**Kick-off: hexacopter camera drone**

Flying clubs and small film crews want to carry a pocket cinema camera and keep the picture steady while one person flies and a second aims. We will build a six-rotor drone with a three-axis camera gimbal, ten a year. It is a middle-priced product: cost matters, but not ahead of the picture.

**Camera.** The body is 128 x 28 x 66 mm and the lens 60 mm across and 56 mm long, together 0.7 kg. The foot has a 1/4-20 thread. Allow for kits up to 1 kg.

**Flight**
- Take-off mass 5.8 kg with the 0.7 kg kit.
- Hover for 12 minutes with that kit, at about 850 W and 4,500 rpm.
- Supply 22.2 V, to suit the crews' chargers.
- Full thrust at least 1.7 times the weight with a 1 kg kit.
- No more than 1.4 m over everything that turns, to fit the crews' vans.

**Picture**
- Pan 150° each way, roll 30° each way, tilt from 25° up to straight down, all at 100°/s.
- In a level hover with the camera level, nothing of the aircraft within 30° above the lens axis, at any pan angle.
- No more than a fifth of the rotors' once-per-turn shaking may reach the gimbal.
- Live picture to the ground.

**Use.** Outdoors in dry weather. Crews launch from and land on their own stand, which holds the aircraft by its arms. They have hand tools only, so a damaged arm must be changed in the field without soldering.

**Making.** We are a small engineering workshop with lathes, mills, saws, welding and 3D printers. Outside firms offer sheet-metal work, castings, mouldings, composites, finishing, circuit boards and the usual model-aircraft electronics.

## Design

**What the brief comes down to**

I plan for 7 kg in the air, more than the brief's 5.8 kg, because an estimate with metal plates and all leads comes out there. A 1 kg camera makes it 7.3 kg, or 72 N. Each rotor must then hover at about 12 N and reach 1.7 times that, about 20 N. At full thrust everything on board feels about 2 g, and I use that for the gimbal's structure.

**Propellers inside 1.4 m**

Larger propellers hover on less power, but the span limits them. With 17 inch blades and 60 mm between neighbouring discs, the hubs stand about 490 mm out and the tips span about 1,410 mm, which is too much. 16 inch blades would fit, but at equal thrust the torque grows with the diameter: the 0.46 N·m of a 15 inch propeller at full thrust becomes 0.49, which leaves almost nothing under the motor's 0.5 N·m peak. I take 15 inch blades with the motors 450 mm along the arms. That gives about 1,260 mm over the tips and about 60 mm between discs.

Each bought 400 rpm/V motor turns its propeller directly. Hover takes 11.5 N and 0.23 N·m at 4,500 rpm, against a rated 0.3 N·m. The peak is 23 N and 0.46 N·m at 6,400 rpm, against 0.5 N·m. Shaft power in hover is 6 x 0.23 N·m x 471 rad/s = 650 W, so about 850 W from the packs after losses.

**Arms that rise out of the picture**

With level arms, the propeller rims would stand only 28° above the lens axis and the motor leads about 27°, inside the forbidden 30°. I raise the arms by 7°. The lowest things in view are then the motor leads' loops at about 33°, with the rims just above them. The lean costs under 1% of lift. Legs would hang in the picture, and the crews have a stand, so there are none.

Each arm is 15 mm square 6061-T6 tube with a 1 mm wall. At full thrust the outer hub bolt sees 23 N x 342 mm = 7.9 N·m. That gives about 43 MPa at the drilled section and, with a notch factor of 3, 130 MPa at the hole's edge, against a yield of about 275. Swings between no thrust and full thrust are ±65 MPa there, under the roughly 75 that the alloy bears for long about that mean. Turned sleeves inside the tube let the M3 bolts be drawn tight without crushing it.

**A hub from two bent plates**

A cast hub needs a pattern and machining for ten pieces a year. Two 2 mm plates of 5052-H32, cut by laser with six petals bent up 7°, need only a program and a brake. The two bolts in each arm are 50 mm apart, so the inner one carries about 160 N.

The power board lies between the plates and the flight controller stands on four soft balls above them. The two 740 g packs lie on opposite side arms, where they balance each other. The compass stands on a mast, away from the heavy leads.

**Keeping 75 Hz away from the camera**

At 4,500 rpm the rotors shake the frame at 75 Hz. A gimbal bolted straight to the hub would receive all of it. I hang it from a 186 x 170 mm deck on sixteen hollow silicone balls, 15 mm under a second deck. With 2.6 kg below, I estimate 19 Hz. The share passed on at 75 Hz is then 1/((75/19)² − 1), about 7%. Two steel tethers catch the gimbal if the balls pull out.

**Which axis carries which**

Pan must be outermost. If tilt came next and roll last, the roll axis would lie along the lens. With the camera straight down it would be parallel to pan, and one direction of control would be lost. I therefore put roll second and tilt last.

That order sets the shape. A boom under the deck runs back to a column, the column carries the roll motor behind the camera, and a yoke reaches forward to both sides of the camera tray. Boom and column are 22 mm tube and the yoke is 16 mm, all with 1 mm walls. Split clamps join them, so pan and roll can be balanced by sliding tubes. The tray slides up and down on its shafts, and the camera plate slides fore and aft in a dovetail shoe.

**Torque at each gimbal axis**

The motors drive directly, because gear backlash would show in the picture.

- **Pan:** 2.9 kg at a radius of gyration of about 80 mm is 0.019 kg·m². Reaching 120°/s in 0.25 s takes 0.16 N·m. The motor is rated 0.5 N·m.
- **Roll:** about 1.9 kg set 5 mm out of balance asks 0.09 N·m, also against 0.5.
- **Tilt:** a 1 kg camera and its tray, about 1.35 kg, set 5 mm out ask 0.07 N·m, against 0.3.

I do not rely on those ratings. Motors of these sizes are often sold at 0.2 to 0.33 N·m for pan and roll and 0.15 to 0.25 for tilt, and those values cover the sums above. But full thrust doubles the two out-of-balance torques, to 0.19 and 0.13 N·m, before any acceleration. The low ends aren't shown to be enough for that, so the real motors' torque must be measured against the full sum before release.

Pan and roll share one drive with two 6802 bearings 37 mm apart. A sideways 1 g on the hanging gimbal acts about 180 mm below the upper bearing and puts 28 N x 180 mm / 37 mm = 136 N on the lower one, against a static rating of at least 800 N. A distance tube between the inner rings takes the nut's clamping force, so the balls are not preloaded by it. Each axis has an absolute magnetic encoder.

**Leads through the shafts**

With 150° of pan each way, a slip ring is unnecessary: leads can twist inside a hollow shaft. The pan and roll shafts have a 9 mm bore lined with silicone tube, and the tilt axis has a hollow stub on its free side. The gimbal controller hangs under the boom, in line with the pan shaft. One radio serves the pilot and another the camera operator, and a transmitter on the column sends the picture down.

Two six-cell 5 Ah packs feed the power board, each through its own plug and 80 A fuse. The 108 A peak is 54 A a pack. Each motor branch has its own 30 A strip fuse beside the power board, between the branch's 18 A peak and the controller's 40 A. With the pack fuses alone, a shorted speed controller could burn its leads, or blow both fuses and drop the aircraft. The leads are to be screwed to the strip, so that a blown one is changed without soldering; the screws and lugs aren't in the model yet.

**Processes for ten a year**

- Flat plates are 2 mm aluminium (3 mm under the motors), cut by laser and anodised. The plates on the two drive shafts and the one that holds the roll motor's housing are 7075-T6, most others 6061-T6.
- Housings, shafts and rotors are turned. Each rotor's magnet seat and centre bore are cut in one chucking, so that the magnets run true.
- Clamps and camera shoe are milled, since they need bores and dovetails.
- The controller box and light bracket are printed in nylon powder, which needs no tool.

Carbon plate would weigh about four-tenths less at equal thickness. I drew aluminium for easy cutting, and pay in mass.

**Assembly and field repair**

Each arm is built up with its motor and speed controller, laid on the lower hub plate, covered by the upper one and bolted through. Its motor fuse is then taped to its side. The gimbal is built on its lower deck and hung under the finished frame. The whole of it comes off by one plug and four screws, reached through holes in that deck. An arm comes out after two hub bolts, its power plug and its signal lead, once the motor fuse is peeled off its side. Some arms also carry a pack, a taped-on pack fuse or the status light, which must come off first, and one arm's hub bolts also hold the mast.

**Check against the brief**

- **Take-off mass 5.8 kg:** missed; about 7 kg estimated. The flat plates and the tubes, about 1 kg in aluminium, must become carbon at a higher price, which saves only about 0.4 of the 1.2 kg over. That shifts the gimbal's balance, which has to be worked out anew. So has the rest of the mass, first in smaller packs, since a lighter aircraft hovers on less power.
- **12 minutes:** to be tested. 222 Wh x 0.8 / 850 W = 12.5 minutes, less what gimbal and video draw. A 1 kg camera brings it just under 12.
- **850 W at 4,500 rpm:** to be tested.
- **22.2 V:** met, six cells at 3.7 V.
- **Thrust 1.7 times weight:** 1.9 by calculation with 1 kg; to be tested.
- **1.4 m:** met, about 1.26 m.
- **Camera and thread:** met. The tray is 150 mm wide inside and the screw is 1/4-20. Balance with other kits up to 1 kg is to be tested, since the camera plate slides only about 15 mm each way.
- **Angles:** met: pan 170° and roll 35° each way, tilt 30° up and 90° down, with the stops a few degrees beyond.
- **100°/s:** designed for 120°/s; to be tested with the real motors.
- **Clear view:** met in a level hover, about 33°. Tilted up, or with the aircraft leaning into fast flight, rotors can enter the picture.
- **Shaking:** to be tested; 7% estimated.
- **Second operator and live picture:** the operator's receiver and a 5.8 GHz video transmitter are fitted; both links are to be tested in flight.
- **Dry outdoor use:** met. Motors and boards are open, so rain is excluded.
- **Crews' stand:** met. Between speed controller and motor leads, about 140 mm of each arm is clear below.
- **Arm change without soldering:** met. Two hub bolts and two plugs free an arm with its motor and speed controller, once its motor fuse and the other parts named under field repair are off it.
- **Middle price:** not costed. Parts, outside work and our own hours must be priced before release.

Some weak spots remain:

- The gimbal goes limp without power, and the camera can swing against its stops. This stays open: the model has no lock on the axes, and the clubs and crews must be asked whether they need one.
- A blown motor fuse stops one rotor. Landing on the other five is to be tested.
- There is no stop button beyond the radio and the pack plugs, and those sit among the propellers. The flight controller is therefore set to stop the motors by itself if the radio link fails on the stand. I check this on each aircraft with the propellers off.

The lighter build is not yet in the model that follows, and the mass holds up its release.

design.py (build123d, millimetres) builds the pieces and their assembly, and ends with product, the parts list, where each made piece names the folder of its shop programs. Its other words: bodies: what moves as one, the first standing still; joins: how the copies of a body hold; joints: a tree, each at 0 in the pose drawn; cables: drawn only; order: each copy with the way it comes from, and how far; show: about six seconds of the product at work; yearly: how many are made in a year; spec: the ratings, loads, sizes and flows of such a product; drives: what moves each axis; tools: tool points with their payload; balances: it walks, flies, swims or balances; tolerances: datums, sizes and fits that matter, by piece. Part 1 of 4:

FILE: design.py
"""Hexacopter camera drone: six square arms on a plate hub, and a three-axis gimbal under a damped deck."""
import math

from build123d import *


# ---------------------------------------------------------------- common sizes
PLATE = 2
M3, M3_TAP, M3_FREE, M3_CLOSE, SUNK_HEAD, M4, M4_TAP = 3, 2.5, 3.4, 3.2, 6.72, 4, 3.3
FINE_PITCH = {8: 0.75, 14: 1}
EDGE = 0.3  # edge break and lead-in on turned pieces, and on the tubes that are too long to tumble
BOND, SLIP, PRESS, PIN_PRESS = 0.05, 0.03, 0.01, 0.02  # play of a bonded round seat and of one that is pushed on by hand; grip on a bearing's outer ring and on a pin
JOURNAL_PLAY = 0.01  # a shaft slides through its bearings' inner rings (g6), and its nut clamps them
PAD, PACK_FOAM = 3, 4  # foam sheet
TAPE, WEBBING = 0.4, 1.2
HOSE, WIDE_HOSE, LINER, BUSH_L = (6, 9), (10, 14), (7, 9), 6  # silicone tube, cut for buffers, cable bushes and shaft liners: bore, outside
BOARD = 1.6
BEARING_685, BEARING_688, BEARING_6802 = (5, 11, 5, 6.9), (8, 16, 5, 10.6), (15, 24, 5, 17.9)  # bore, outside, width, inner ring

# ---------------------------------------------------------------- hub and arms (arm sizes run from the hub's centre)
HUB_Z = 340  # where the arms' centre lines meet
DIHEDRAL = 7
ARM, ARM_WALL, ARM_ROOT, ARM_TIP, REACH = 15, 1, 50, 482, 450
HUB_BOLTS, PACK_BOLTS, MOTOR_BOLT = (58, 108), (126, 156), 25
MOTOR_BOLTS = (REACH - MOTOR_BOLT, REACH + MOTOR_BOLT)
SLEEVE_D, SLEEVE_HOLE, SLEEVE_EDGE = 5, 5.1, 0.2
HUB_BEND, HUB_BEND_R, HUB_DISC, HUB_HOLE = 47, 3, 46, 18
PETAL_ROOT, PETAL_TIP_R = 20, 7.5
POST_XY, POST_D, POST_L, POST_THREAD, POST_DRILL = 30, 7, 43, 8, 11
POWER_BOARD_D, POWER_BOARD_XY, POWER_BOARD_LIFT = 80, 15.25, 3  # M3 on the 30.5 square
POWER_PAD_R, ESC_PAD_TURN, ESC_PAD_SPREAD, PACK_PAD_TURN, PACK_PAD_SPREAD = 34, -16, 5, 18, 7.5  # solder pads, by angle from an arm
ESC_PAD_HOLE, PACK_PAD_HOLE = 2.5, 4.4  # for 14 and 10 AWG
ESC_LAND, PACK_LAND = (9, 4.5), (9.4, 7)  # the leads are soldered lying flat on these lands, which the plated holes anchor
PIGTAIL_R, PIGTAIL_PITCH = 35.5, 4.6  # the thin leads to gimbal and avionics are soldered into holes
INSULATOR_D, INSULATOR_T, GIMBAL_PLUG, GIMBAL_PLUG_Y = 78, 0.5, (25, 10, 7), -39
PACK_PAD_ARMS, POWER_PLUG_ARMS = (3, 5), {"gimbal": 4, "avionics": 1}  # the arm after which each leaves the hub
STACK_XY = 22.5  # M3 on the 45 square
FLIGHT_DAMPER = dict(ball=14, neck=7, lip=10.5, lip_h=2, gap=12, wall=1)  # 0.5 N/mm each: tray and controller bounce at 30 Hz, against 75 Hz of the rotors
FLIGHT_TRAY, FLIGHT_PAD, FLIGHT_BOX = (58, 58), (46, 32), (52, 40, 17)
PACK, PACK_R, PACK_X, PACK_Y, PACK_DIMPLE = (58, 150, 40), 6, 139, -4, 0.6
BALANCE_PLUG, BALANCE_PITCH = (20, 7.5, 4), 2.5  # JST XH, 7 pole
PACK_TRAY, PACK_TRAY_X, STRAP_Y, STRAP_W = (48, 116), 141, 38, 25
ESC, ESC_X, ESC_Z, ESC_BAND = (70, 10, 28), 242, -2, 30
XT60, XT60_X = (24, 8, 15.5), 131
XT90, XT90_X = (21, 42, 10), 83
FUSE, FUSE_X = (41, 12, 8), 74  # MIDI strip fuse in its sleeve
BAND_W, POWER_BAND_X, BANDS_X, TAIL_BANDS_X = 15, 180, (315, 395), (318, 358, 398)
MOTOR_LEAD, ESC_LEAD, PACK_LEAD = 2.8, 3.4, 5  # 16, 14 and 10 AWG silicone wire
# The leads behind each pack plug sweep in wide bends: straight out of the plug, two corners from the hub's centre, straight into the fuse
PACK_RED_WAYS = [(31, [(-110, -47, 1), (-117, -28, 8)], 11), (25, [(110, -71, 0), (102, -100, 10)], 30)]
PACK_BLACK_WAYS = [(8, [(-69, -39, -3), (-62, -26, 1)]), (9, [(68, -36, -1), (55, -24, 5)])]
RECEIVER, RECEIVER_X, WHIP_LEAN, WHIP_L = (36, 22, 11), 83, 50, 66
AERIAL_HOLDER, AERIAL_AT, AERIAL_TURN, AERIAL_LEAN, AERIAL_L = (8, 8, 9), (64, 11), -25, 124, 125  # the receiver's second aerial
LIGHT, LIGHT_X, LIGHT_TURN, LIGHT_OUT = (26, 26, 7), 184, 25, 20
LIGHT_LEAD_HOLE = 10
MAST_X, MAST_D, MAST_BORE, MAST_L, MAST_SEAT = 78, 6, 6.1, 111, 3  # it rings at 104 Hz, midway between the rotors' 75 Hz and the blades' 150 Hz
MAST_FLAT = (0.5, 6)  # depth, length
FOOT_W, FOOT_T, FOOT_BOSS, FOOT_H, FOOT_SET = 12, 3, 14, 17, 8
GPS_D, GPS_H, GPS_SEAT_D, GPS_SEAT_T, GPS_BOSS, GPS_BOSS_L, GPS_SET = 50, 9, 30, 2.5, 12, 9, -5

# ---------------------------------------------------------------- rotors (heights from the motor's foot)
MOTOR_PLATE_T, MOTOR_PLATE_D, MOTOR_LEG, MOTOR_CLEAR = 3, 20, 10, 10
MOTOR_HOLES = [(9.5, 0), (0, 12.5), (-9.5, 0), (0, -12.5)]  # 19 x 25 pattern, on the plate's legs: the motor draws its air between them
MOTOR_D, MOTOR_FOOT, MOTOR_H, MOTOR_TOP, MOTOR_TUBE, MOTOR_SHAFT = 40, 5.5, 36, 32, 14, 5
MOTOR_STATOR = dict(outside=34, bore=MOTOR_TUBE, low=9, high=29, slots=12, yoke=18, tooth=2.6, coil=2.4)
MOTOR_MAGNETS = dict(inside=34.8, outside=MOTOR_D, low=8.5, high=29.5, poles=14, ring=36.8)
MAGNET_GAP = 1.6  # between neighbouring magnets, in every motor
MOTOR_BEARINGS, MOTOR_CLIP, MOTOR_GRUB = (2, 24), 1.3, 34
ADAPTER_D, ADAPTER_H, ADAPTER_STUD, ADAPTER_TOP, ADAPTER_THREAD = 23, 8, 6, 35, 20
ADAPTER_PCD, ADAPTER_SINK, ADAPTER_SINK_D, ADAPTER_PILOT = 15, 3.5, 6, 5
PROP_PITCH, PROP_HUB, PROP_WASHER = 140, 9, (6.4, 20, 1.5)  # 15 x 5.5 inch
BLADE = [(8, 13, 5), (20, 18, 4.2), (40, 29, 3.4), (65, 36, 3), (95, 34, 2.5), (130, 28, 2), (165, 19, 1.4), (183, 12, 1), (190, 6, 0.8)]  # radius, chord, thickness
BLADE_TURNS = (40, -55, -120, -25, 135, 70)  # where the blades stand, from their arm

# ---------------------------------------------------------------- damped deck
DECK, DECK_GAP, DECK_R = (186, 170), 15, 10
DECK_DAMPER = dict(ball=21, neck=12, lip=18.5, lip_h=2.5, gap=DECK_GAP, wall=2)
YELLOW_DAMPERS, BLUE_DAMPERS = ((80, 72), (57, 72)), ((34, 72), (80, 38))
DECK_WINDOW, DRIVER_HOLE, TETHER_AT, TETHER_HOLE = 46, 6.5, ((62, 52), (52, 52)), 3

# ---------------------------------------------------------------- pan and roll drive (heights from the link that it turns)
CUP_D, CUP_FLOOR, CUP_H, CUP_EDGE, CUP_BORE, CUP_VENT, CUP_VENT_PCD = 60, 1.5, 16, 0.8, 14, 8, 46
DRIVE_STATOR = dict(outside=52, bore=28, low=7, high=15, slots=24, yoke=35, tooth=2.4, coil=2)
DRIVE_MAGNETS = dict(inside=53, outside=58, low=6.5, high=15.5, poles=22, ring=55)
DRIVE_BEARINGS, DRIVE_MOUNT, DRIVE_END = (7, 44), 17, 49
DRIVE_FLANGE, DRIVE_FLANGE_T, DRIVE_PILOT, DRIVE_TUBE, DRIVE_PCD = 78, 3, 56, 28, 70
DRIVE_VENT, DRIVE_VENT_PCD, DRIVE_SPACER = 9, 43, 25
SHAFT_FLANGE, SHAFT_PCD, SHAFT_BORE, SHAFT_THREAD, SHAFT_RELIEF = 34, 26, 9, 14, (12.4, 47.5, 49.5)
NUT_D, NUT_H, NUT_PIN, NUT_PIN_Z, NUT_PIN_DEPTH = 23, 8, 2.5, 4.5, 2
BRASS_TIP = (1.4, 0.7, 0.8)  # of the nut's set screw: diameter, how far out, how far in
DRIVE_DISTANCE = (15.1, 17.5)  # the tube between the inner rings: bore, outside
CODE_DISC, CODE_TRACK = (11.5, 30, 2), 11.24  # iC-MU nonius disc: bore, outside, thickness; radius under the chip's middle. Its 1.28 mm poles cancel long before the compass
ENCODER, ENCODER_GAP, ENCODER_CHIP, ENCODER_CHIP_H, ENCODER_HOLE, ENCODER_LIFT = (24, 28), 0.4, 3.6, 0.9, (10.5, 10), 12
LINER_OUT, PAN_LINER_END, ROLL_LINER_END = 2, -28, -8
PAN_STOP, ROLL_STOP, ROLL_STOP_TURN, STOP_POST = 56, 46, 48.5, 12

# ---------------------------------------------------------------- pan link (sizes from the pan axis, at the cup's face)
PAN_POSE, ROLL_POSE = -7.5, 1.5
CLAMP_T, CLAMP_SLIT, CLAMP_PLAY, CLAMP_LEAD = 6, 2, 0.1, 0.5
BIG_TUBE, BIG_CLAMP = 22, (36, 14, 14.5)  # clamp: width, half height, bolt from the middle
SMALL_TUBE, SMALL_CLAMP, TUBE_WALL = 16, (29, 10, 11), 1
BOOM_FRONT, BOOM_CLAMPS = -88, (-40, 32)
BOOM_SLOT, BOOM_SLOT_Y = (28, 10), -3
GROMMET_HOLE, GROMMET_T, GROMMET_BORE, GROMMET_OD, GROMMET_F, GROMMET_H = 16, 2, 12, 21, 2, 6  # hole, panel, bore, flange and its thickness, height
ELBOW_CLAMPS, COLUMN_CLAMPS, COLUMN_TOP = (47, 73), (-7.5, -38.5), -1.5
ROLL_Y, ROLL_DROP, ROLL_CLAMPS, COLUMN_FOOT = 64, 159.5, (48, 66), 42
BOX, BOX_H, BOX_WALL, BOX_Y, BOX_R, BOX_POST, BOX_GAP = 63, 30, 2, -14.5, 4, 20, 0.5
BOX_SEAM, BOX_SEAM_Z = 0.6, 3.5
GIMBAL_BOARD, STANDOFF, STANDOFF_THREAD, STANDOFF_NECK, SOCKET_INSET = 56, 6, 4.5, 0.75, 3.6
GIMBAL_PLUGS = {"roll motor": (0, -13), "tilt motor": (0, -0.8), "video": (0, 11.5), "tilt encoder": (90, -11), "imu": (90, 0), "roll encoder": (90, 11), "radio": (180, 0)}  # side, place along it
GIMBAL_SOCKETS = {"pan motor": (-5, 10.6), "supply": (0, 16.5), "pan encoder": (7, 10)}  # upright ones; the supply's stands under the bore of the lid's grommet
SUPPLY_PLUG_H = 17.6  # Micro-Fit 3.0, upright and mated, over the board
PORT_W, PORT_SILL = {0: 36, 90: 34, 180: 16}, 0.5
GIMBAL_RADIO, VTX, VTX_Z = (30, 38, 12), (9, 22, 36), -66

# ---------------------------------------------------------------- yoke and tilt drive (sizes from the tilt axis' middle)
YOKE_X, TILT_Y = 15, -46  # here the roll and pan axes are in balance
SIDE_X, SIDE_FRONT, CHEEK_CLAMPS, CHEEK_W = 94, 26, (32, 50), 30
CROSS_END, CROSS_CLAMPS, CORNER_CLAMPS, HUB_CLAMP = 135, (70, 128), (64, 79), 34
CROSS_SLOT, CROSS_SLOT_X = (40, 10), -12
TRAY_X, TILT_FLANGE_T, TILT_SCREW = 77, 4, 7
TRAY_PILOT, TRAY_GUIDE, TICK_Y, TICK_STEP, TICK_W, TICK_DEPTH = (7, 1.5), 7.1, (9.5, 12.5), 2, 0.2, 0.3
TILT_D, TILT_TUBE, TILT_PCD, TILT_SPACER, TILT_BASE_T, TILT_LEAD_HOLE = 47, 20, 34, 6, 4, 4
TILT_STATOR = dict(outside=40, bore=TILT_TUBE, low=119, high=127, slots=18, yoke=26, tooth=2.4, coil=2)
TILT_MAGNETS = dict(inside=41, outside=45, low=118.5, high=127.5, poles=22, ring=42.8)
TILT_SKIRT, TILT_FLOOR, TILT_NECK, TILT_DISC, TILT_FACE = 117, 130, (22, 132, 134), 36, 139
TILT_SET, TILT_FLAT, TILT_THREAD, TILT_END, COLLAR_BORE = 136.5, (0.5, 134, 139), 137, 142, 8.1
TILT_RANGE, TILT_OVERRUN, TILT_STOP, TILT_PIN, TILT_BUMPER, TILT_SLOT, TILT_CHEEK = (-30, 90), 5, 15, 8, 5, 6, 44
TILT_DISTANCE, TILT_VENT, TILT_VENTS = (8.1, 10.5), 5, 8
IDLER_D, IDLER_FLANGE, IDLER_BORE, IDLER_END = 23, 26, 5, 120
IDLER_NECK, DISC_HUB = 7.8, (7, 16, 3)  # the code disc's hub: bore, flange and its thickness
TRAY_Z, TRAY_Y, TRAY_TOP, TRAY_R, TRAY_SLOT = -41, (-28, 44), 18, 2, (5, -25)
TRAY_WINDOW, TRAY_WINDOW_AT, KEY_HOLE, TRAVEL = (32, 44), (-46, 14), 5, 30
SHOE_X, SHOE_L, SHOE_R, SHOE_SEAT, SHOE_H, SHOE_CHANNEL, SHOE_BOLT, SHOE_THREAD, SHOE_DRILL = (-18, 24), 44, 2, 12, 17.5, (24, 4), (15, 16), 7, 10
DOVETAIL, DOVETAIL_LAND, DOVETAIL_H, JAW_LIP = 38, 1, 3, 16.5  # Arca-Swiss, with flanks of 45 degrees
JAW_BACK, JAW_L, JAW_HEEL, JAW_RELIEF, JAW_SCREW_Z, JAW_THREAD, JAW_DRILL, JAW_HOLE = -26, 30, (1, 3), 1.5, 8, 14, 17, 4.2
RISER_W, RISER_Y, RISER_T, RISER_LIP, RISER_PIN_X, RISER_PIN_OUT, PIN_SLOT, PIN_SLOT_X = 30, (-14, 18), 9, 4, 10, 2, (8, 2.5), 9  # the camera's plate
CAMERA, CAMERA_X, CAMERA_Y, LENS_X, LENS_D, LENS_L = (128, 28, 66), -2, 22, -18, 60, 56
TRIPOD, TRIPOD_L, TRIPOD_OUT, TRIPOD_SLOT, TRIPOD_SINK, TRIPOD_PLAY = 6.35, 9.5, 4.5, 6.6, 12, 2  # 1/4-20 UNC, standing out as ISO 1222 asks
CONVERTER, CONVERTER_X, CONVERTER_STRAPS, CONVERTER_STRAP_W, COIL = (72, 56, 24), 18, (-5, 33), 16, (-17, -31.5, 9.5)
SLACK_D, SLACK_Y, SLACK = 1.4, -20, [(-36, 3), (-48, 3), (-56, -27.8), (-62, -27.8), (-70, 6)]  # the loop of supply lead that hangs from the converter
IMU, IMU_AT, IMU_HOLE, IMU_LIFT = (18, 34), (60, 18), 12.5, 3

# ---------------------------------------------------------------- sizes that follow
SLOPE = math.radians(DIHEDRAL)
LOWER_HUB_Z = HUB_BEND * math.tan(SLOPE) - ARM / 2 / math.cos(SLOPE) - PLATE  # undersides, from HUB_Z
UPPER_HUB_Z = HUB_BEND * math.tan(SLOPE) + (ARM / 2 + PLATE) / math.cos(SLOPE) - PLATE
HUB_FLAT = HUB_BEND - HUB_BEND_R * math.tan(SLOPE / 2)  # where the bends begin
UPPER_DECK_Z = LOWER_HUB_Z - POST_L - PLATE
LOWER_DECK_Z = UPPER_DECK_Z - DECK_GAP - PLATE
DRIVE_SEAT = DRIVE_MOUNT + PLATE
VENT = DRIVE_VENT_PCD / 2 / math.sqrt(2)
DRIVE_BORE, TILT_BORE = BEARING_6802[1] - PRESS, BEARING_688[1] - PRESS
BOOM_Z = -PLATE - BIG_CLAMP[1]
LID_Z = BOOM_Z - BIG_CLAMP[1] - PLATE
BOARD_Z = BOX_H - BOX_POST - BOARD
BOX_BOSS = BOARD_Z - STANDOFF
COLUMN_Y = ROLL_Y + DRIVE_SEAT + BIG_CLAMP[1]
BOOM_L = COLUMN_Y - BIG_CLAMP[0] / 2 - 1 - BOOM_FRONT
COLUMN_L = COLUMN_TOP + ROLL_DROP - COLUMN_FOOT
CROSS_Y = ROLL_Y - PLATE - SMALL_CLAMP[1] - TILT_Y
SIDE_L = CROSS_Y - SMALL_TUBE / 2 - 1 - SIDE_FRONT
INNER_CHEEK, OUTER_CHEEK = SIDE_X - SMALL_CLAMP[1] - PLATE, SIDE_X + SMALL_CLAMP[1]
TILT_BASE = OUTER_CHEEK + PLATE + TILT_SPACER
TILT_BEARINGS = (INNER_CHEEK, TILT_STATOR["high"] - BEARING_688[2])
DRIVE_JOURNAL, TILT_JOURNAL = BEARING_6802[0] - JOURNAL_PLAY, BEARING_688[0] - JOURNAL_PLAY
DISC_LIFT = ENCODER_LIFT - ENCODER_CHIP_H - ENCODER_GAP - CODE_DISC[2]  # a code disc's seat, over the plate that carries its board
ENCODER_EDGE = CODE_TRACK - ENCODER_CHIP
SHAFT_SEAT, IDLER_SEAT = DRIVE_END + DISC_LIFT, OUTER_CHEEK + PLATE + DISC_LIFT
SHAFT_END = SHAFT_SEAT + CODE_DISC[2]
FLANK = DOVETAIL / 2 + DOVETAIL_LAND  # where the dovetail's flanks would meet the shoe's seat

UP = (Align.CENTER, Align.CENTER, Align.MIN)
DOWN = (Align.CENTER, Align.CENTER, Align.MAX)
FLIP = Rot(180, 0, 0)


# ================================================================ sketches that many pieces share
def polar(r, angle):
    return r * math.cos(math.radians(angle)), r * math.sin(math.radians(angle))


def ring_of(diameter, count, start=0):
    return [polar(diameter / 2, start + 360 * k / count) for k in range(count)]


def corners(x, y=None):
    return [(x, y or x), (-x, y or x), (-x, -(y or x)), (x, -(y or x))]


def belt(*wheels):
    """The outline that runs anticlockwise round circles (x, y, r); a negative r is a hollow corner, 0 a sharp one."""
    runs = []
    for (x0, y0, r0), (x1, y1, r1) in zip(wheels, wheels[1:] + wheels[:1]):
        a = math.atan2(y1 - y0, x1 - x0) - math.acos((r0 - r1) / math.hypot(x1 - x0, y1 - y0))
        runs.append((Vector(x0 + r0 * math.cos(a), y0 + r0 * math.sin(a)), Vector(x1 + r1 * math.cos(a), y1 + r1 * math.sin(a))))
    with BuildSketch() as outline:
        with BuildLine():
            for (start, end), (following, _) in zip(runs, runs[1:] + runs[:1]):
                Line(start, end)
                if (following - end).length > 1e-6:
                    TangentArc(end, following, tangent=end - start)
        make_face()
    return outline.sketch


def holes(diameter, places):
    """Cuts round holes in the sketch that is open."""
    with Locations(*places):
        Circle(diameter / 2, mode=Mode.SUBTRACT)


def lands(start, *steps, bore=False, lead=(EDGE, EDGE)):
    """(r, z) along a stepped round face, from z = start through (diameter, z) steps. Outer corners are broken; lead is the chamfer at each end."""
    way = -1 if bore else 1
    points = [(steps[0][0] / 2 - way * lead[0], start), (steps[0][0] / 2, start + lead[0])] if lead[0] else [(steps[0][0] / 2, start)]
    for (d, z), (following, _) in zip(steps, steps[1:]):
        a, b, c = d / 2, following / 2, min(EDGE, round(abs(d - following) / 5, 1))
        if abs(a - b) < EDGE:
            points += [(a, z), (b, z + EDGE)] if way * (a - b) > 0 else [(a, z - EDGE), (b, z)]
        else:
            points += [(a, z - c), (a - way * c, z), (b, z)] if way * (a - b) > 0 else [(a, z), (b - way * c, z), (b, z + c)]
    d, z = steps[-1]
    return points + ([(d / 2, z - lead[1]), (d / 2 - way * lead[1], z)] if lead[1] else [(d / 2, z)])


def half_section(outside, inside=None):
    """The sketch to revolve about Z: between an outer and an inner row of (r, z)."""
    inside = inside or [(0, outside[0][1]), (0, outside[-1][1])]
    with BuildSketch(Plane.XZ) as section:
        Polygon(*outside, *reversed(inside), align=None)
    return section.sketch


def drill_point(diameter):
    return diameter / 2 / math.tan(math.radians(59))


def tapped_hole(thread, drill, d=M3, core=M3_TAP):
    """Half section of a blind tapped hole that runs from z = 0 upward."""
    return half_section([(d / 2, 0), (d / 2, thread), (core / 2, thread), (core / 2, drill), (0, drill + drill_point(core))], [(0, 0)])


# ================================================================ standard parts
def make_ring(bore, outside, height, edge=0.2):
    """Spacers, washers, sleeves and code discs."""
    with BuildPart() as ring:
        revolve(half_section(lands(0, (outside, height), lead=(edge, edge)), lands(0, (bore, height), bore=True, lead=(edge, edge))), Axis.Z)
    return ring.part


def make_screw(head, length, d=M3):
    """ISO 4762 cap, ISO 7380 button, ISO 10642 countersunk or ISO 4026 set screw."""
    r = d / 2
    top = {"cap": [(r, 0), (0.75 * d + 0.5, 0), (0.75 * d + 0.5, 0.9 * d), (0.65 * d + 0.5, d)], "button": [(r, 0), (2.85, 0), (2.85, 0.25), (2.55, 0.8), (2, 1.35), (1.3, 1.65)],
           "sunk": [(r, -1.86), (SUNK_HEAD / 2, 0)], "set": [(r, 0)], "tripod": [(r, 0), (5.5, 0), (5.5, 2), (4, 3.3)]}[head]
    with BuildPart() as screw:
        revolve(half_section([(r - 0.35, -length), (r, 0.35 - length), *top]), Axis.Z)
        with BuildSketch(Plane.XY.offset(top[-1][1])):
            RegularPolygon({"cap": r + 1, "set": 1.5, "tripod": 4}.get(head, 2) / 2, 6, major_radius=False)
        extrude(amount=-1.3, mode=Mode.SUBTRACT)
    return screw.part


def make_hexagon_screw(length):
    """ISO 4017, M3."""
    with BuildPart() as screw:
        with BuildSketch():
            RegularPolygon(5.5 / 2, 6, major_radius=False)
        extrude(amount=2)
        revolve(half_section([(M3 / 2 - 0.35, -length), (M3 / 2, 0.35 - length), (M3 / 2, 0)]), Axis.Z)
    return screw.part


def make_standoff():
    """Stands on z = 0, with its stud below."""
    flats, pitch = 5.5, 0.5
    with BuildPart() as standoff:
        Cylinder(0.59 * flats, STANDOFF, align=UP)
        chamfer(standoff.edges().filter_by(GeomType.CIRCLE), 0.08 * flats)
        with BuildSketch():
            RegularPolygon(flats / 2, 6, major_radius=False, rotation=30)
        extrude(amount=STANDOFF, mode=Mode.INTERSECT)
        with Locations((0, 0, STANDOFF)):
            Cylinder(M3 / 2, STANDOFF_THREAD, align=DOWN, mode=Mode.SUBTRACT)
        Cylinder(M3 / 2 - 0.65 * pitch, STANDOFF_NECK, align=DOWN)
        with Locations((0, 0, -STANDOFF_NECK)):
            Cylinder(M3 / 2, STANDOFF - STANDOFF_NECK, align=DOWN)
        chamfer(standoff.edges().group_by(Axis.Z)[0], 0.6 * pitch)
    return standoff.part


def make_tipped_screw():
    """A set screw, M3 x 4, whose brass tip ends at z = 0."""
    tip, out, inside = BRASS_TIP
    with BuildPart() as screw:
        with Locations((0, 0, out)):
            Cylinder(M3 / 2, 4 - out, align=UP)
        chamfer(screw.edges().filter_by(GeomType.CIRCLE), EDGE)
        with Locations((0, 0, out)):
            Cylinder(tip / 2, inside, align=UP, mode=Mode.SUBTRACT)
        with BuildSketch(Plane.XY.offset(4)):
            RegularPolygon(1.5 / 2, 6, major_radius=False)
        extrude(amount=-1.2, mode=Mode.SUBTRACT)
    return screw.part


def make_brass_tip():
    diameter, out, inside = BRASS_TIP
    with BuildPart() as tip:
        Cylinder(diameter / 2, out + inside, align=UP)
        chamfer(tip.edges().sort_by(Axis.Z)[0], 0.08 * diameter)
    return tip.part


def make_lock_nut(d, flats, hexagon, height):
    """ISO 10511."""
    with BuildPart() as nut:
        with BuildSketch():
            RegularPolygon(flats / 2, 6, major_radius=False)
        extrude(amount=hexagon)
        revolve(half_section([(0.47 * flats, hexagon), (0.47 * flats, height - 0.5), (0.4 * flats, height)]), Axis.Z)
        Cylinder(d / 2, height, align=UP, mode=Mode.SUBTRACT)
    return nut.part


def make_round_nut():
    with BuildPart() as nut:
        add(make_ring(BEARING_688[0], 11, 2, 0.15))
        with Locations((0, 0, 2)):
            Box(12, 1.2, 0.8, align=DOWN, mode=Mode.SUBTRACT)
    return nut.part


def make_inner_ring(bore, outside, width, shoulder):
    return make_ring(bore, shoulder, width, 0.2)


def make_outer_ring(bore, outside, width, shoulder):
    """With its balls and shields."""
    race, gap = (outside + bore - shoulder) / 2, shoulder / 2 + 0.1
    with BuildPart() as ring:
        revolve(half_section(lands(0, (outside, width)), [(race, 0), (race, EDGE), (gap, EDGE), (gap, width - EDGE), (race, width - EDGE), (race, width)]), Axis.Z)
    return ring.part


def make_pin():
    with BuildPart() as pin:
        revolve(half_section(lands(0, (M3, TILT_PIN))), Axis.Z)
    return pin.part


def make_grommet():
    """Sits in a plate whose top is z = 0."""
    with BuildPart() as grommet:
        with Locations((0, 0, GROMMET_F / 2), (0, 0, -GROMMET_T - GROMMET_F / 2)):
            Cylinder(GROMMET_OD / 2, GROMMET_F)
        fillet(grommet.edges(), 0.4 * GROMMET_F)
        with Locations((0, 0, -GROMMET_T / 2)):
            Cylinder(GROMMET_HOLE / 2, GROMMET_T)  # the groove that the plate sits in
        with Locations((0, 0, GROMMET_F)):
            Cylinder(GROMMET_BORE / 2, GROMMET_H, align=DOWN, mode=Mode.SUBTRACT)
        fillet(grommet.edges().filter_by(GeomType.CIRCLE).filter_by(lambda e: abs(e.radius - GROMMET_BORE / 2) < 0.01), 0.2 * GROMMET_F)
    return grommet.part


def make_band(wheels, thickness, width):
    """Tape or a strap, wound round circles (x, y, r)."""
    with BuildPart() as band:
        with BuildSketch():
            add(belt(*[(x, y, r + thickness) for x, y, r in wheels]))
            add(belt(*wheels), mode=Mode.SUBTRACT)
        extrude(amount=width / 2, both=True)
    return band.part


def make_case(length, width, height, radius, edge=0.8):
    """The plain body of a bought module, standing on z = 0."""
    with BuildPart() as case:
        with BuildSketch():
            RectangleRounded(length, width, radius)
        extrude(amount=height)
        chamfer(case.edges().filter_by(Plane.XY), edge)
    return case.part


# ================================================================ the inside of the nine brushless motors
def teeth(outside, bore, slots, yoke, tooth, **_):
    with BuildSketch() as lamination:
        Circle(outside / 2)
        Circle(outside / 2 - 1, mode=Mode.SUBTRACT)
        with PolarLocations(outside / 2 - 0.5, slots, 180 / slots):
            Rectangle(2, 1.4, mode=Mode.SUBTRACT)
        with PolarLocations((outside + yoke) / 4 - 0.5, slots):
            Rectangle((outside - yoke) / 2, tooth)
        Circle(yoke / 2)
        Circle(bore / 2, mode=Mode.SUBTRACT)
    return lamination.sketch


def make_stator(size):
    with BuildPart() as stator:
        extrude(Pos(0, 0, size["low"]) * teeth(**size), size["high"] - size["low"], dir=(0, 0, 1))
    return stator.part


def make_windings(size):
    """One coil on each tooth, linked at their inner ends."""
    inner, outer = size["yoke"] / 2 + 0.3, size["outside"] / 2 - 1.3
    with BuildPart() as windings:
        with BuildSketch(Plane.XY.offset(size["low"] - size["coil"])):
            Circle(outer)
            Circle(inner, mode=Mode.SUBTRACT)
            with PolarLocations(inner + 0.8, size["slots"], 180 / size["slots"]):
                Rectangle(outer, 0.7, align=(Align.MIN, Align.CENTER), mode=Mode.SUBTRACT)
        extrude(amount=size["high"] - size["low"] + 2 * size["coil"])
        with BuildSketch(Plane.XY.offset(size["low"])):
            with PolarLocations((inner + outer) / 2, size["slots"]):
                Rectangle(outer - inner + 1, size["tooth"])
        extrude(amount=size["high"] - size["low"], mode=Mode.SUBTRACT)
    return windings.part


def make_magnets(size):
    """A steel ring with its magnets."""
    with BuildPart() as magnets:
        with BuildSketch(Plane.XY.offset(size["low"])):
            Circle(size["ring"] / 2)
            Circle(size["inside"] / 2, mode=Mode.SUBTRACT)
            with PolarLocations(size["ring"] / 2, size["poles"]):
                Rectangle(5, MAGNET_GAP, mode=Mode.SUBTRACT)
        extrude(amount=size["high"] - size["low"])
        revolve(half_section(*[[(d / 2, size["low"]), (d / 2, size["high"])] for d in (size["outside"], size["ring"])]), Axis.Z)
    return magnets.part


def make_motor_base():
    bore, seat, width, _ = BEARING_685
    low, high = MOTOR_BEARINGS
    with BuildPart() as base:
        revolve(half_section([(MOTOR_D / 2 - 3, 0), (MOTOR_D / 2 - 0.5, 3), (MOTOR_D / 2 - 0.5, MOTOR_FOOT), (MOTOR_TUBE / 2, MOTOR_FOOT), (MOTOR_TUBE / 2, high + width)],
                             [(seat / 2, 0), (seat / 2, low + width), (seat / 2 - 0.7, low + width), (seat / 2 - 0.7, high), (seat / 2, high), (seat / 2, high + width)]), Axis.Z)
        with BuildSketch():
            with Locations(*MOTOR_HOLES):
                Circle(M3 / 2)
            with PolarLocations(13, 4, 45):
                SlotOverall(10, 5, rotation=90)  # cooling air
        extrude(amount=MOTOR_FOOT, mode=Mode.SUBTRACT)
    return base.part


def make_motor_bell():
    skirt, r = MOTOR_MAGNETS["high"], MOTOR_D / 2
    nose = MOTOR_BEARINGS[1] + BEARING_685[2]
    with BuildPart() as bell:
        revolve(half_section([(MOTOR_SHAFT / 2, nose), (BEARING_685[3] / 2, nose), (BEARING_685[3] / 2, MOTOR_TOP), (r - 1.5, MOTOR_TOP), (r - 1.5, skirt), (r, skirt), (r, MOTOR_TOP),
                              (r - 1, MOTOR_TOP + 1), (ADAPTER_D / 2 + 0.5, MOTOR_H)], [(MOTOR_SHAFT / 2, MOTOR_H)]), Axis.Z)
        with BuildSketch(Plane.XY.offset(MOTOR_TOP)):
            with Locations(*ring_of(ADAPTER_PCD, 3)):
                Circle(M3 / 2)
            with PolarLocations(15.3, 6):
                SlotOverall(9, 4.5, rotation=90)  # cooling air
        extrude(amount=MOTOR_H - MOTOR_TOP, mode=Mode.SUBTRACT)
        with Locations(Pos(0, 0, MOTOR_GRUB) * Rot(0, -90, 0)):
            Cylinder(M3 / 2, r, align=UP, mode=Mode.SUBTRACT)
    return bell.part


def make_motor_can():
    """The bell's steel ring with its fourteen magnets."""
    with BuildPart() as can:
        add(make_magnets(MOTOR_MAGNETS))
        revolve(half_section(*[[(d / 2, MOTOR_FOOT + 0.8), (d / 2, MOTOR_MAGNETS["low"])] for d in (MOTOR_D, MOTOR_MAGNETS["ring"])]), Axis.Z)
    return can.part


def make_motor_shaft():
    r = MOTOR_SHAFT / 2
    with BuildPart() as shaft:
        revolve(half_section([(r, 0.4), (r, MOTOR_CLIP), (2, MOTOR_CLIP), (2, MOTOR_BEARINGS[0]), (r, MOTOR_BEARINGS[0]), (r, MOTOR_H + 3.5), (r - 0.5, MOTOR_H + 4)]), Axis.Z)
    return shaft.part


def make_motor_clip():
    with BuildPart() as clip:
        with BuildSketch():
            Circle(3.7)
            Circle(2, mode=Mode.SUBTRACT)
            Rectangle(5, 3.2, align=(Align.MIN, Align.CENTER), mode=Mode.SUBTRACT)
        extrude(amount=MOTOR_BEARINGS[0] - MOTOR_CLIP)
    return clip.part


# ================================================================ rotors
def make_motor_plate():
    with BuildPart() as plate:
        with BuildSketch() as outline:
            Circle(MOTOR_PLATE_D / 2)
            for turn in (0, 90):
                SlotCenterToCenter(2 * MOTOR_BOLT, MOTOR_LEG, rotation=turn)
            fillet([v for v in outline.vertices() if math.hypot(v.X, v.Y) < MOTOR_PLATE_D / 2 + 0.1], 1)
            holes(MOTOR_CLEAR, [(0, 0)])
            holes(M3_FREE, ring_of(2 * MOTOR_BOLT, 4))
        extrude(amount=MOTOR_PLATE_T)
        with Locations(*[Pos(x, y) * FLIP for x, y in MOTOR_HOLES]):
            CounterSinkHole(M3_FREE / 2, SUNK_HEAD / 2, counter_sink_angle=90)
    return plate.part


ADAPTER_OUTSIDE = lands(0, (ADAPTER_D, ADAPTER_H), (ADAPTER_STUD, ADAPTER_TOP), lead=(EDGE, 0.7))


def make_adapter():
    pilot = [*lands(0, (MOTOR_SHAFT, ADAPTER_PILOT), bore=True, lead=(EDGE, 0)), (0, ADAPTER_PILOT + drill_point(MOTOR_SHAFT)), (0, ADAPTER_TOP)]
    with BuildPart() as adapter:
        revolve(half_section(ADAPTER_OUTSIDE, pilot), Axis.Z)
        with Locations(*[(x, y, ADAPTER_H) for x, y in ring_of(ADAPTER_PCD, 3)]):
            Cylinder(M3_CLOSE / 2, ADAPTER_H, align=DOWN, mode=Mode.SUBTRACT)
            Cylinder(ADAPTER_SINK_D / 2, ADAPTER_SINK, align=DOWN, mode=Mode.SUBTRACT)
    return adapter.part


def aerofoil(radius, chord, thickness, hand):
    """A blade's section at its pitch angle; hand 1 turns anticlockwise from above."""
    angle = min(math.degrees(math.atan2(PROP_PITCH, 2 * math.pi * radius)), 12 + radius / 3)
    upper = [(0.5, 0), (0.46, 0.4), (0.2, 0.8), (-0.15, 0.62), (-0.5, 0.06)]
    lower = [(-0.5, -0.06), (-0.15, -0.05), (0.2, -0.2), (0.45, -0.2), (0.5, 0)]
    with BuildSketch(Plane.YZ.offset(radius)) as section:
        with BuildLine():
            upper, lower = [[Vector(hand * u * chord, (v - 0.25) * thickness).rotate(Axis.Z, hand * angle) + (0, PROP_HUB / 2) for u, v in side] for side in (upper, lower)]
            Spline(*upper)
            Line(upper[-1], lower[0])
            Spline(*lower)
        make_face()
    return section.sketch


def make_propeller(hand):
    with BuildPart() as propeller:
        blade = loft([aerofoil(*station, hand) for station in BLADE])
        add(blade.rotate(Axis.Z, 180))
        Cylinder(ADAPTER_D / 2, PROP_HUB, align=UP)
        Cylinder(ADAPTER_STUD / 2 + BOND, PROP_HUB, align=UP, mode=Mode.SUBTRACT)
    return propeller.part


# ================================================================ arms and hub
def make_arm(bolts=HUB_BOLTS + MOTOR_BOLTS):
    with BuildPart() as arm:
        with BuildSketch(Plane.YZ.offset(ARM_ROOT)):
            Rectangle(ARM, ARM)
            Rectangle(ARM - 2 * ARM_WALL, ARM - 2 * ARM_WALL, mode=Mode.SUBTRACT)
        extrude(amount=ARM_TIP - ARM_ROOT)
        chamfer(arm.edges().filter_by(Plane.YZ), EDGE)  # both ends, inside and out
        with Locations(*[(x, 0, 0) for x in bolts]):
            Cylinder(M3_FREE / 2, ARM, mode=Mode.SUBTRACT)
            Cylinder(SLEEVE_HOLE / 2, ARM, align=UP, mode=Mode.SUBTRACT)  # the sleeve drops in from above
    return arm.part


def make_side_arm():
    return make_arm(HUB_BOLTS + PACK_BOLTS + MOTOR_BOLTS)


SLEEVE_OUTSIDE, SLEEVE_INSIDE = lands(0, (SLEEVE_D, ARM - ARM_WALL), lead=(0, SLEEVE_EDGE)), lands(0, (M3_FREE, ARM - ARM_WALL), bore=True, lead=(0, 0))


def make_sleeve():
    with BuildPart() as sleeve:
        revolve(half_section(SLEEVE_OUTSIDE, SLEEVE_INSIDE), Axis.Z)
    return sleeve.part


def hub_middle(hole, places):
    with BuildSketch() as middle:
        Circle(HUB_DISC)
        with PolarLocations(HUB_FLAT / 2, 6):
            Rectangle(HUB_FLAT, 2 * PETAL_ROOT)
        fillet([v for v in middle.vertices() if math.hypot(v.X, v.Y) < HUB_DISC + 0.1], 2)
        holes(HUB_HOLE, [(0, 0)])
        holes(hole, places)
    return middle.sketch


def petal(top):
    """One petal from the end of its bend outward; top is its upper face's height over the arm's centre line."""
    root = HUB_BEND / math.cos(SLOPE) + top * math.tan(SLOPE) + HUB_BEND - HUB_FLAT
    with BuildSketch() as leaf:
        add(belt((0, PETAL_ROOT, 0), (0, -PETAL_ROOT, 0), (8, 10 - PETAL_ROOT, 10), (HUB_BOLTS[1] - root, 0, PETAL_TIP_R), (8, PETAL_ROOT - 10, 10)))
        holes(M3_FREE, [(x - root, 0) for x in HUB_BOLTS])
    return leaf.sketch


LOWER_HUB, UPPER_HUB = (M3_FREE, corners(POST_XY) + corners(POWER_BOARD_XY), -ARM / 2), (FLIGHT_DAMPER["neck"], corners(STACK_XY), ARM / 2 + PLATE)


def make_hub_plate(hole, places, top):
    bend = Axis((HUB_FLAT, 0, PLATE + HUB_BEND_R), (0, -1, 0))
    with BuildPart() as wing:
        with BuildSketch(Plane.YZ.offset(HUB_FLAT)):
            Rectangle(2 * PETAL_ROOT, PLATE, align=(Align.CENTER, Align.MIN))
        revolve(axis=bend, revolution_arc=DIHEDRAL)
        extrude((Pos(HUB_FLAT, 0) * petal(top)).rotate(bend, DIHEDRAL), PLATE, dir=(-math.sin(SLOPE), 0, math.cos(SLOPE)))
    with BuildPart() as plate:
        extrude(hub_middle(hole, places), PLATE, dir=(0, 0, 1))
        with PolarLocations(0, 6):
            add(wing.part)
    return plate.part


def make_lower_hub_plate():
    return make_hub_plate(*LOWER_HUB)


def make_upper_hub_plate():
    return make_hub_plate(*UPPER_HUB)


def make_power_board():
    with BuildPart() as board:
        with BuildSketch():
            Circle(POWER_BOARD_D / 2)
            holes(M3_CLOSE, corners(POWER_BOARD_XY))
            for hole, arms, turn, spread in ((ESC_PAD_HOLE, range(6), ESC_PAD_TURN, ESC_PAD_SPREAD), (PACK_PAD_HOLE, PACK_PAD_ARMS, PACK_PAD_TURN, PACK_PAD_SPREAD)):
                holes(hole, [polar(POWER_PAD_R, 60 * arm + turn + s * spread) for arm in arms for s in (1, -1)])
        extrude(amount=BOARD)
    return board.part


def make_insulator():
    """Lies between the power board's joints and the hub plate"""
    with BuildPart() as sheet:
        with BuildSketch():
            Circle(INSULATOR_D / 2)
            holes(DRIVER_HOLE, corners(POWER_BOARD_XY))
        extrude(amount=INSULATOR_T)
    return sheet.part


def make_flight_tray():
    with BuildPart() as tray:
        with BuildSketch():
            RectangleRounded(*FLIGHT_TRAY, 6)
            RectangleRounded(FLIGHT_PAD[0] - 18, FLIGHT_PAD[1] - 16, 5, mode=Mode.SUBTRACT)
            holes(FLIGHT_DAMPER["neck"], corners(STACK_XY))
        extrude(amount=PLATE)
    return tray.part


def make_flight_pad():
    with BuildPart() as pad:
        with BuildSketch():
            RectangleRounded(*FLIGHT_PAD, 4)
        extrude(amount=PAD)
    return pad.part


def make_flight_controller():
    length, width, height = FLIGHT_BOX
    with BuildPart() as controller:
        add(make_case(*FLIGHT_BOX, 2))
        with Locations((length / 2, 0, height / 2), (-length / 2, 0, height / 2)):
            Box(4, width - 8, 8.5, mode=Mode.SUBTRACT)  # the bays for the three-pin plugs
        with Locations((0, 0, height)):
            Box(length - 14, width - 10, 0.8, mode=Mode.SUBTRACT)
    return controller.part


def make_pack_tray():
    with BuildPart() as tray:
        with BuildSketch():
            RectangleRounded(*PACK_TRAY, 5)
            with Locations((0, 32), (0, -32)):
                RectangleRounded(PACK_TRAY[0] - 16, 36, 5, mode=Mode.SUBTRACT)
            holes(M3_FREE, [(x - PACK_TRAY_X, 0) for x in PACK_BOLTS])
        extrude(amount=PLATE)
    return tray.part


def make_pack_pad():
    """Lies over the bolts' heads, and keeps them off the cells."""
    with BuildPart() as pad:
        with BuildSketch():
            RectangleRounded(*PACK_TRAY, 5)
        extrude(amount=PACK_FOAM)
    return pad.part


def make_pack():
    with BuildPart() as pack:
        Box(*PACK, align=UP)
        fillet(pack.edges().filter_by(Axis.Y), PACK_R)
        fillet(pack.edges().filter_by(Plane.XZ), 3)
        with BuildSketch(*[Plane.XZ.offset(y) for y in (PACK[1] / 2, -PACK[1] / 2)]):
            with Locations((0, PACK[2] / 2)):
                RectangleRounded(PACK[0] - 14, PACK[2] - 12, 10)  # where the shrink sleeve ends
        extrude(amount=PACK_DIMPLE, both=True, mode=Mode.SUBTRACT)
    return pack.part


def make_balance_plug():
    """Lies on z = 0; its seven wires come in from -Y."""
    _, depth, height = BALANCE_PLUG
    with BuildPart() as plug:
        Box(*BALANCE_PLUG, align=UP)
        with Locations((0, 0, height)):
            with GridLocations(BALANCE_PITCH, 1, 7, 1):
                Box(1, depth / 2, 1, mode=Mode.SUBTRACT)
    return plug.part


def make_pack_strap():
    x, low, top, tray = PACK[0] / 2 - PACK_R, PLATE + PACK_FOAM + PACK_R, PLATE + PACK_FOAM + PACK[2] - PACK_R, PACK_TRAY_X - PACK_X
    return make_band([(tray - PACK_TRAY[0] / 2, 0, 0), (tray + PACK_TRAY[0] / 2, 0, 0), (x, low, PACK_R), (x, top, PACK_R), (-x, top, PACK_R), (-x, low, PACK_R)], WEBBING, STRAP_W)


def make_esc():
    """A board in a shrink sleeve, which narrows at both ends; its flat back lies on y = 0."""
    length, thick, height = ESC
    with BuildPart() as esc:
        for x, shrink in ((-length / 2, 3), (8 - length / 2, 0), (length / 2 - 8, 0), (length / 2, 2)):
            with BuildSketch(Plane.YZ.offset(x)):
                with Locations((-thick / 2, 0)):
                    RectangleRounded(thick - shrink, height - 2 * shrink, 3 - shrink / 3)
        loft(ruled=True)
    return esc.part


def make_arm_band(out, half, width):
    """Tape round an arm and what lies on its flank, out thick and half high."""
    a = ARM / 2
    return make_band([(a, -a, 0), (a, a, 0), (-a, a, 0), (-a - out / 2, half - out / 2, out / 2), (-a - out / 2, out / 2 - half, out / 2), (-a, -a, 0)], TAPE, width)


def make_lead_band():
    return make_arm_band(MOTOR_LEAD + 0.8, 1.5 * MOTOR_LEAD + 0.8, BAND_W)


def make_power_band():
    return make_arm_band(ESC_LEAD + 0.8, ESC_LEAD + 2, BAND_W)


def make_esc_band():
    a, high, low = ARM / 2, ESC_Z + ESC[2] / 2 - 3, ESC_Z - ESC[2] / 2 + 3
    return make_band([(a, -a, 0), (a, a, 0), (-a - 3, high, 3), (3 - a - ESC[1], high, 3), (3 - a - ESC[1], low, 3), (-a - 3, low, 3)], TAPE, ESC_BAND)


def make_plug_pair(length, width, height):
    """Plug and socket, mated along X, with their key on one edge and finger grips."""
    with BuildPart() as pair:
        Box(length, width, height, align=UP)
        chamfer(pair.edges().filter_by(Axis.X).group_by(Axis.Y)[-1], height / 4)
        with Locations((0, 0, height)):
            with GridLocations(length / 8, 1, 7, 1):
                Box(0.6, width * 0.6, 0.8, mode=Mode.SUBTRACT)
    return pair.part


def make_receiver():
    length, _, height = RECEIVER
    with BuildPart() as receiver:
        add(make_case(*RECEIVER, 2))
        with Locations((5 - length / 2, 0, height)):
            Cylinder(3, 12, align=UP)
            with Locations(Pos(0, 0, 12) * Rot(0, WHIP_LEAN, 0)):
                Sphere(3.8)
                Cylinder(2, WHIP_L, align=UP)
                with Locations((0, 0, 14)):
                    Cone(3.8, 3, WHIP_L - 26, align=UP)
    return receiver.part


def make_aerial():
    """Its holder hangs under z = 0."""
    with BuildPart() as aerial:
        Box(*AERIAL_HOLDER, align=DOWN)
        with Locations(Pos(0, 0, 2.5 - AERIAL_HOLDER[2]) * Rot(0, 0, AERIAL_TURN) * Rot(0, AERIAL_LEAN, 0)):
            Cylinder(1.3, AERIAL_L, align=UP)
            with Locations((0, 0, AERIAL_L - 14)):
                Cone(3, 2.2, 40, align=DOWN)
    return aerial.part


LIGHT_FACE = Pos(0, LIGHT_OUT, 0) * Rot(0, 0, -LIGHT_TURN) * Rot(-90, 0, 0)


def make_light_bracket():
    """A hollow wedge that sits on the arm's flank (y = 0) and aims the status light ahead and outward."""
    half, high = LIGHT[0] / 2, LIGHT[1]
    front = [Vector(x, 0).rotate(Axis.Z, -LIGHT_TURN) + (0, LIGHT_OUT) for x in (half, -half)]
    with BuildPart() as bracket:
        with BuildSketch(Plane.XY.offset(-high / 2)) as wedge:
            Polygon((-half - 4, 0), (half - 4, 0), *[(p.X, p.Y) for p in front], align=None)
        extrude(amount=high)
        with BuildSketch(Plane.XY.offset(-high / 2)):
            offset(wedge.sketch_local, -2)
        extrude(amount=high - 2, mode=Mode.SUBTRACT)
        with Locations(*[(-4, 0.5, z * (ARM / 2 + 1.2)) for z in (1, -1)]):
            Box(LIGHT[0], 6, 2, align=(Align.CENTER, Align.MAX, Align.CENTER))  # lips over the arm's edges
        with Locations(LIGHT_FACE):
            Cylinder(LIGHT_LEAD_HOLE / 2, 2, align=DOWN, mode=Mode.SUBTRACT)
    return bracket.part


def make_light():
    with BuildPart() as light:
        add(make_case(*LIGHT, 2))
        with Locations((0, 0, LIGHT[2])):
            Box(8, 8, 2, mode=Mode.SUBTRACT)
    return light.part


def make_light_lens():
    with BuildPart() as lens:
        Box(8, 8, 2)
        chamfer(lens.edges().group_by(Axis.Z)[-1], 0.6)
    return lens.part


MAST_HOLE = Pos(-(FOOT_H - MAST_SEAT) / 2 * math.tan(SLOPE), 0, MAST_SEAT) * Rot(0, DIHEDRAL, 0)  # upright, on the sloping arm


def mast_socket():
    """Half section of the drilled hole that the mast stands in, from z = 0 upward."""
    return half_section([(0, -drill_point(MAST_BORE)), (MAST_BORE / 2, 0), (MAST_BORE / 2, FOOT_H)], [(0, FOOT_H)])


def make_mast_foot():
    with BuildPart() as foot:
        with BuildSketch():
            add(belt((HUB_BOLTS[0] - MAST_X, 0, FOOT_W / 2), (0, 0, FOOT_BOSS / 2 + 1), (HUB_BOLTS[1] - MAST_X, 0, FOOT_W / 2), (0, 0, FOOT_BOSS / 2 + 1)))
            holes(M3_FREE, [(x - MAST_X, 0) for x in HUB_BOLTS])
        extrude(amount=FOOT_T)
        Cylinder(FOOT_BOSS / 2, FOOT_H, align=UP)
        revolve(MAST_HOLE * mast_socket(), Axis(MAST_HOLE), mode=Mode.SUBTRACT)
        with Locations(MAST_HOLE * Pos(0, 0, FOOT_SET) * Rot(90, 0, 0)):
            Cylinder(M3 / 2, FOOT_BOSS, align=UP, mode=Mode.SUBTRACT)
    return foot.part


MAST_FLATS = (FOOT_SET, MAST_L + GPS_SET)


def make_mast():
    with BuildPart() as mast:
        Cylinder(MAST_D / 2, MAST_L, align=UP)
        with Locations(*[(0, MAST_FLAT[0] - MAST_D / 2, z) for z in MAST_FLATS]):
            Box(MAST_D, 2, MAST_FLAT[1], align=(Align.CENTER, Align.MAX, Align.CENTER), mode=Mode.SUBTRACT)  # the set screws bear here and clock the compass; both ends are also bonded
    return mast.part


GPS_SEAT_OUTSIDE = lands(-GPS_BOSS_L, (GPS_BOSS, 0), (GPS_SEAT_D, GPS_SEAT_T))


def make_antenna_seat():
    with BuildPart() as seat:
        revolve(half_section(GPS_SEAT_OUTSIDE), Axis.Z)
        revolve(FLIP * mast_socket(), Axis.Z, mode=Mode.SUBTRACT)
        with Locations(Pos(0, 0, GPS_SET) * Rot(90, 0, 0)):
            Cylinder(M3 / 2, GPS_BOSS, align=UP, mode=Mode.SUBTRACT)
    return seat.part

def make_antenna():
    r = GPS_D / 2
    with BuildPart() as antenna:
        with BuildSketch(Plane.XZ):
            with BuildLine():
                Polyline((0, GPS_H), (0, 0), (r - 3, 0))
                rim = ThreePointArc((r - 3, 0), (r, 2.5), (r - 2, 5.2))
                TangentArc((0, GPS_H), rim @ 1, tangent=(1, 0))
            make_face()
        revolve(axis=Axis.Z)
    return antenna.part


# ================================================================ damped deck
POST_OUTSIDE = lands(0, (POST_D, POST_L))


def make_deck_post():
    with BuildPart() as post:
        revolve(half_section(POST_OUTSIDE), Axis.Z)
        revolve(tapped_hole(POST_THREAD, POST_DRILL), Axis.Z, mode=Mode.SUBTRACT)
        revolve(Pos(0, 0, POST_L) * FLIP * tapped_hole(POST_THREAD, POST_DRILL), Axis.Z, mode=Mode.SUBTRACT)
    return post.part


def dampers(seats):
    return [place for seat in seats for place in corners(*seat)]


TETHER_HOLES = [[(s * x, s * y) for x, y in TETHER_AT] for s in (1, -1)]


def deck_outline():
    with BuildSketch() as deck:
        RectangleRounded(*DECK, DECK_R)
        holes(DECK_DAMPER["neck"], dampers(YELLOW_DAMPERS + BLUE_DAMPERS))
        holes(TETHER_HOLE, TETHER_HOLES[0] + TETHER_HOLES[1])
        with Locations((67, 0), (-67, 0)):
            RectangleRounded(38, 52, 8, mode=Mode.SUBTRACT)
    return deck.sketch


def make_upper_deck():
    with BuildPart() as deck:
        with BuildSketch():
            add(deck_outline())
            add(belt(*[(x, y, 8) for x, y in ring_of(2 * (DECK_WINDOW - 11), 4)]), mode=Mode.SUBTRACT)  # the pan drive stands through it
            with Locations((0, 64), (0, -64)):
                RectangleRounded(44, 30, 8, mode=Mode.SUBTRACT)
            holes(M3_FREE, corners(POST_XY))
        extrude(amount=PLATE)
    return deck.part


def make_lower_deck():
    with BuildPart() as deck:
        with BuildSketch():
            add(deck_outline())
            holes(DRIVE_PILOT + 0.2, [(0, 0)])
            holes(M3_FREE, ring_of(DRIVE_PCD, 4) + [(0, PAN_STOP)])
            holes(DRIVER_HOLE, corners(POST_XY))  # the whole gimbal comes off by the four post screws above these
        extrude(amount=PLATE)
    return deck.part


def make_damper(size):
    """A hollow silicone ball with a neck and a lip at each end; its middle is the origin."""
    ball, neck, seat, lip = [size[key] / 2 for key in ("ball", "neck", "gap", "lip")]
    top, wall = seat + PLATE + size["lip_h"], size["wall"]
    with BuildPart() as damper:
        with BuildSketch(Plane.XZ):
            with BuildLine():
                for s in (1, -1):
                    Polyline(*[(r, s * z) for r, z in ((neck + 1.5, seat), (neck, seat), (neck, seat + PLATE), (lip, seat + PLATE), (lip, seat + PLATE + 1), (neck + 1, top), (neck - wall, top), (neck - wall, seat - 0.75 * wall))])
                ThreePointArc((neck + 1.5, seat), (ball, 0), (neck + 1.5, -seat))
                ThreePointArc((neck - wall, seat - 0.75 * wall), (ball - wall, 0), (neck - wall, 0.75 * wall - seat))
            make_face()
        revolve(axis=Axis.Z)
    return damper.part


# ================================================================ pan and roll drive
HOUSING_OUTSIDE = lands(DRIVE_STATOR["low"], (DRIVE_STATOR["bore"] - BOND, DRIVE_STATOR["high"]), (DRIVE_STATOR["bore"] + 3, DRIVE_SEAT - 1), (DRIVE_PILOT, DRIVE_SEAT),
                        (DRIVE_FLANGE, DRIVE_SEAT + DRIVE_FLANGE_T), (DRIVE_TUBE, DRIVE_END))
HOUSING_INSIDE = lands(DRIVE_BEARINGS[0], (DRIVE_BORE, DRIVE_BEARINGS[0] + BEARING_6802[2]), (BEARING_6802[1] - 2, DRIVE_BEARINGS[1]), (DRIVE_BORE, DRIVE_END), bore=True)


def make_drive_housing():
    with BuildPart() as housing:
        revolve(half_section(HOUSING_OUTSIDE, HOUSING_INSIDE), Axis.Z)
        with BuildSketch():
            with Locations(*ring_of(DRIVE_PCD, 4)):
                Circle(M3_FREE / 2)
            with Locations(*ring_of(DRIVE_VENT_PCD, 4, 45)):
                Circle(DRIVE_VENT / 2)  # for the leads and for air
        extrude(amount=DRIVE_END, mode=Mode.SUBTRACT)
    return housing.part


SHAFT_OUTSIDE = lands(-PLATE, (CUP_BORE - SLIP, CUP_FLOOR), (SHAFT_FLANGE, DRIVE_BEARINGS[0] - 1), (BEARING_6802[3] - 0.4, DRIVE_BEARINGS[0]), (DRIVE_JOURNAL, SHAFT_RELIEF[1]),
                      SHAFT_RELIEF[::2], (SHAFT_THREAD, SHAFT_SEAT), (CODE_DISC[0] - BOND, SHAFT_END))
SHAFT_INSIDE = lands(-PLATE, (SHAFT_BORE, SHAFT_END), bore=True)


def make_drive_shaft():
    with BuildPart() as shaft:
        revolve(half_section(SHAFT_OUTSIDE, SHAFT_INSIDE), Axis.Z)
        with Locations(*ring_of(SHAFT_PCD, 4, 45)):
            Cylinder(M3 / 2, DRIVE_BEARINGS[0], align=UP, mode=Mode.SUBTRACT)
    return shaft.part


def distance_tube(size, bearings, bearing):
    """Outside and inside of the tube between two inner rings. It is as long as the housing between its shoulders, so that the nut's force passes the balls by."""
    start, end = bearings[0] + bearing[2], bearings[1]
    return lands(start, (size[1], end), lead=(0.2, 0.2)), lands(start, (size[0], end), bore=True)


DRIVE_DISTANCE_TUBE, TILT_DISTANCE_TUBE = distance_tube(DRIVE_DISTANCE, DRIVE_BEARINGS, BEARING_6802), distance_tube(TILT_DISTANCE, TILT_BEARINGS, BEARING_688)


def make_distance_tube(outside, inside):
    with BuildPart() as tube:
        revolve(half_section(outside, inside), Axis.Z)
    return tube.part


def make_drive_distance_tube():
    return make_distance_tube(*DRIVE_DISTANCE_TUBE)


def make_tilt_distance_tube():
    return make_distance_tube(*TILT_DISTANCE_TUBE)


CUP_OUTSIDE = lands(0, (CUP_D, CUP_H), lead=(CUP_EDGE, 0.2))
CUP_INSIDE = lands(0, (CUP_BORE, CUP_FLOOR), (DRIVE_MAGNETS["outside"] - 1.5, DRIVE_MAGNETS["low"]), (DRIVE_MAGNETS["outside"] + BOND, CUP_H), bore=True, lead=(EDGE, 0.2))


def make_rotor_cup():
    with BuildPart() as cup:
        revolve(half_section(CUP_OUTSIDE, CUP_INSIDE), Axis.Z)
        with BuildSketch():
            with Locations(*ring_of(SHAFT_PCD, 4, 45)):
                Circle(M3_FREE / 2)
            with Locations(*ring_of(CUP_VENT_PCD, 8)):
                Circle(CUP_VENT / 2)
        extrude(amount=CUP_FLOOR, mode=Mode.SUBTRACT)
    return cup.part


NUT_OUTSIDE = lands(0, (BEARING_6802[3] - 0.2, 1), (NUT_D, NUT_H))
NUT_INSIDE = lands(0, (SHAFT_THREAD, NUT_H), bore=True, lead=(0, 0))
NUT_SET = Pos(0, 0, NUT_PIN_Z) * Rot(-90, 0, 0)


def make_shaft_nut():
    with BuildPart() as nut:
        revolve(half_section(NUT_OUTSIDE, NUT_INSIDE), Axis.Z)
        with Locations(*[Rot(0, 0, 45 + 90 * k) * Pos(NUT_D / 2, 0, NUT_PIN_Z) * Rot(0, -90, 0) for k in range(4)]):
            Cylinder(NUT_PIN / 2, NUT_PIN_DEPTH, align=UP, mode=Mode.SUBTRACT)  # for a hook spanner
            with Locations((0, 0, NUT_PIN_DEPTH)):
                Cone(NUT_PIN / 2, 0, drill_point(NUT_PIN), align=UP, mode=Mode.SUBTRACT)
        with Locations(NUT_SET):
            Cylinder(M3 / 2, NUT_D, align=UP, mode=Mode.SUBTRACT)  # the nut is drawn to 3 N m on the inner rings and their tube; a brass-tipped set screw locks it
    return nut.part


def encoder_holes(turn=0):
    """Where the encoder board's pillars stand beside the code disc."""
    return [tuple(Vector(ENCODER_EDGE + ENCODER_HOLE[0], y).rotate(Axis.Z, turn))[:2] for y in (ENCODER_HOLE[1], -ENCODER_HOLE[1])]
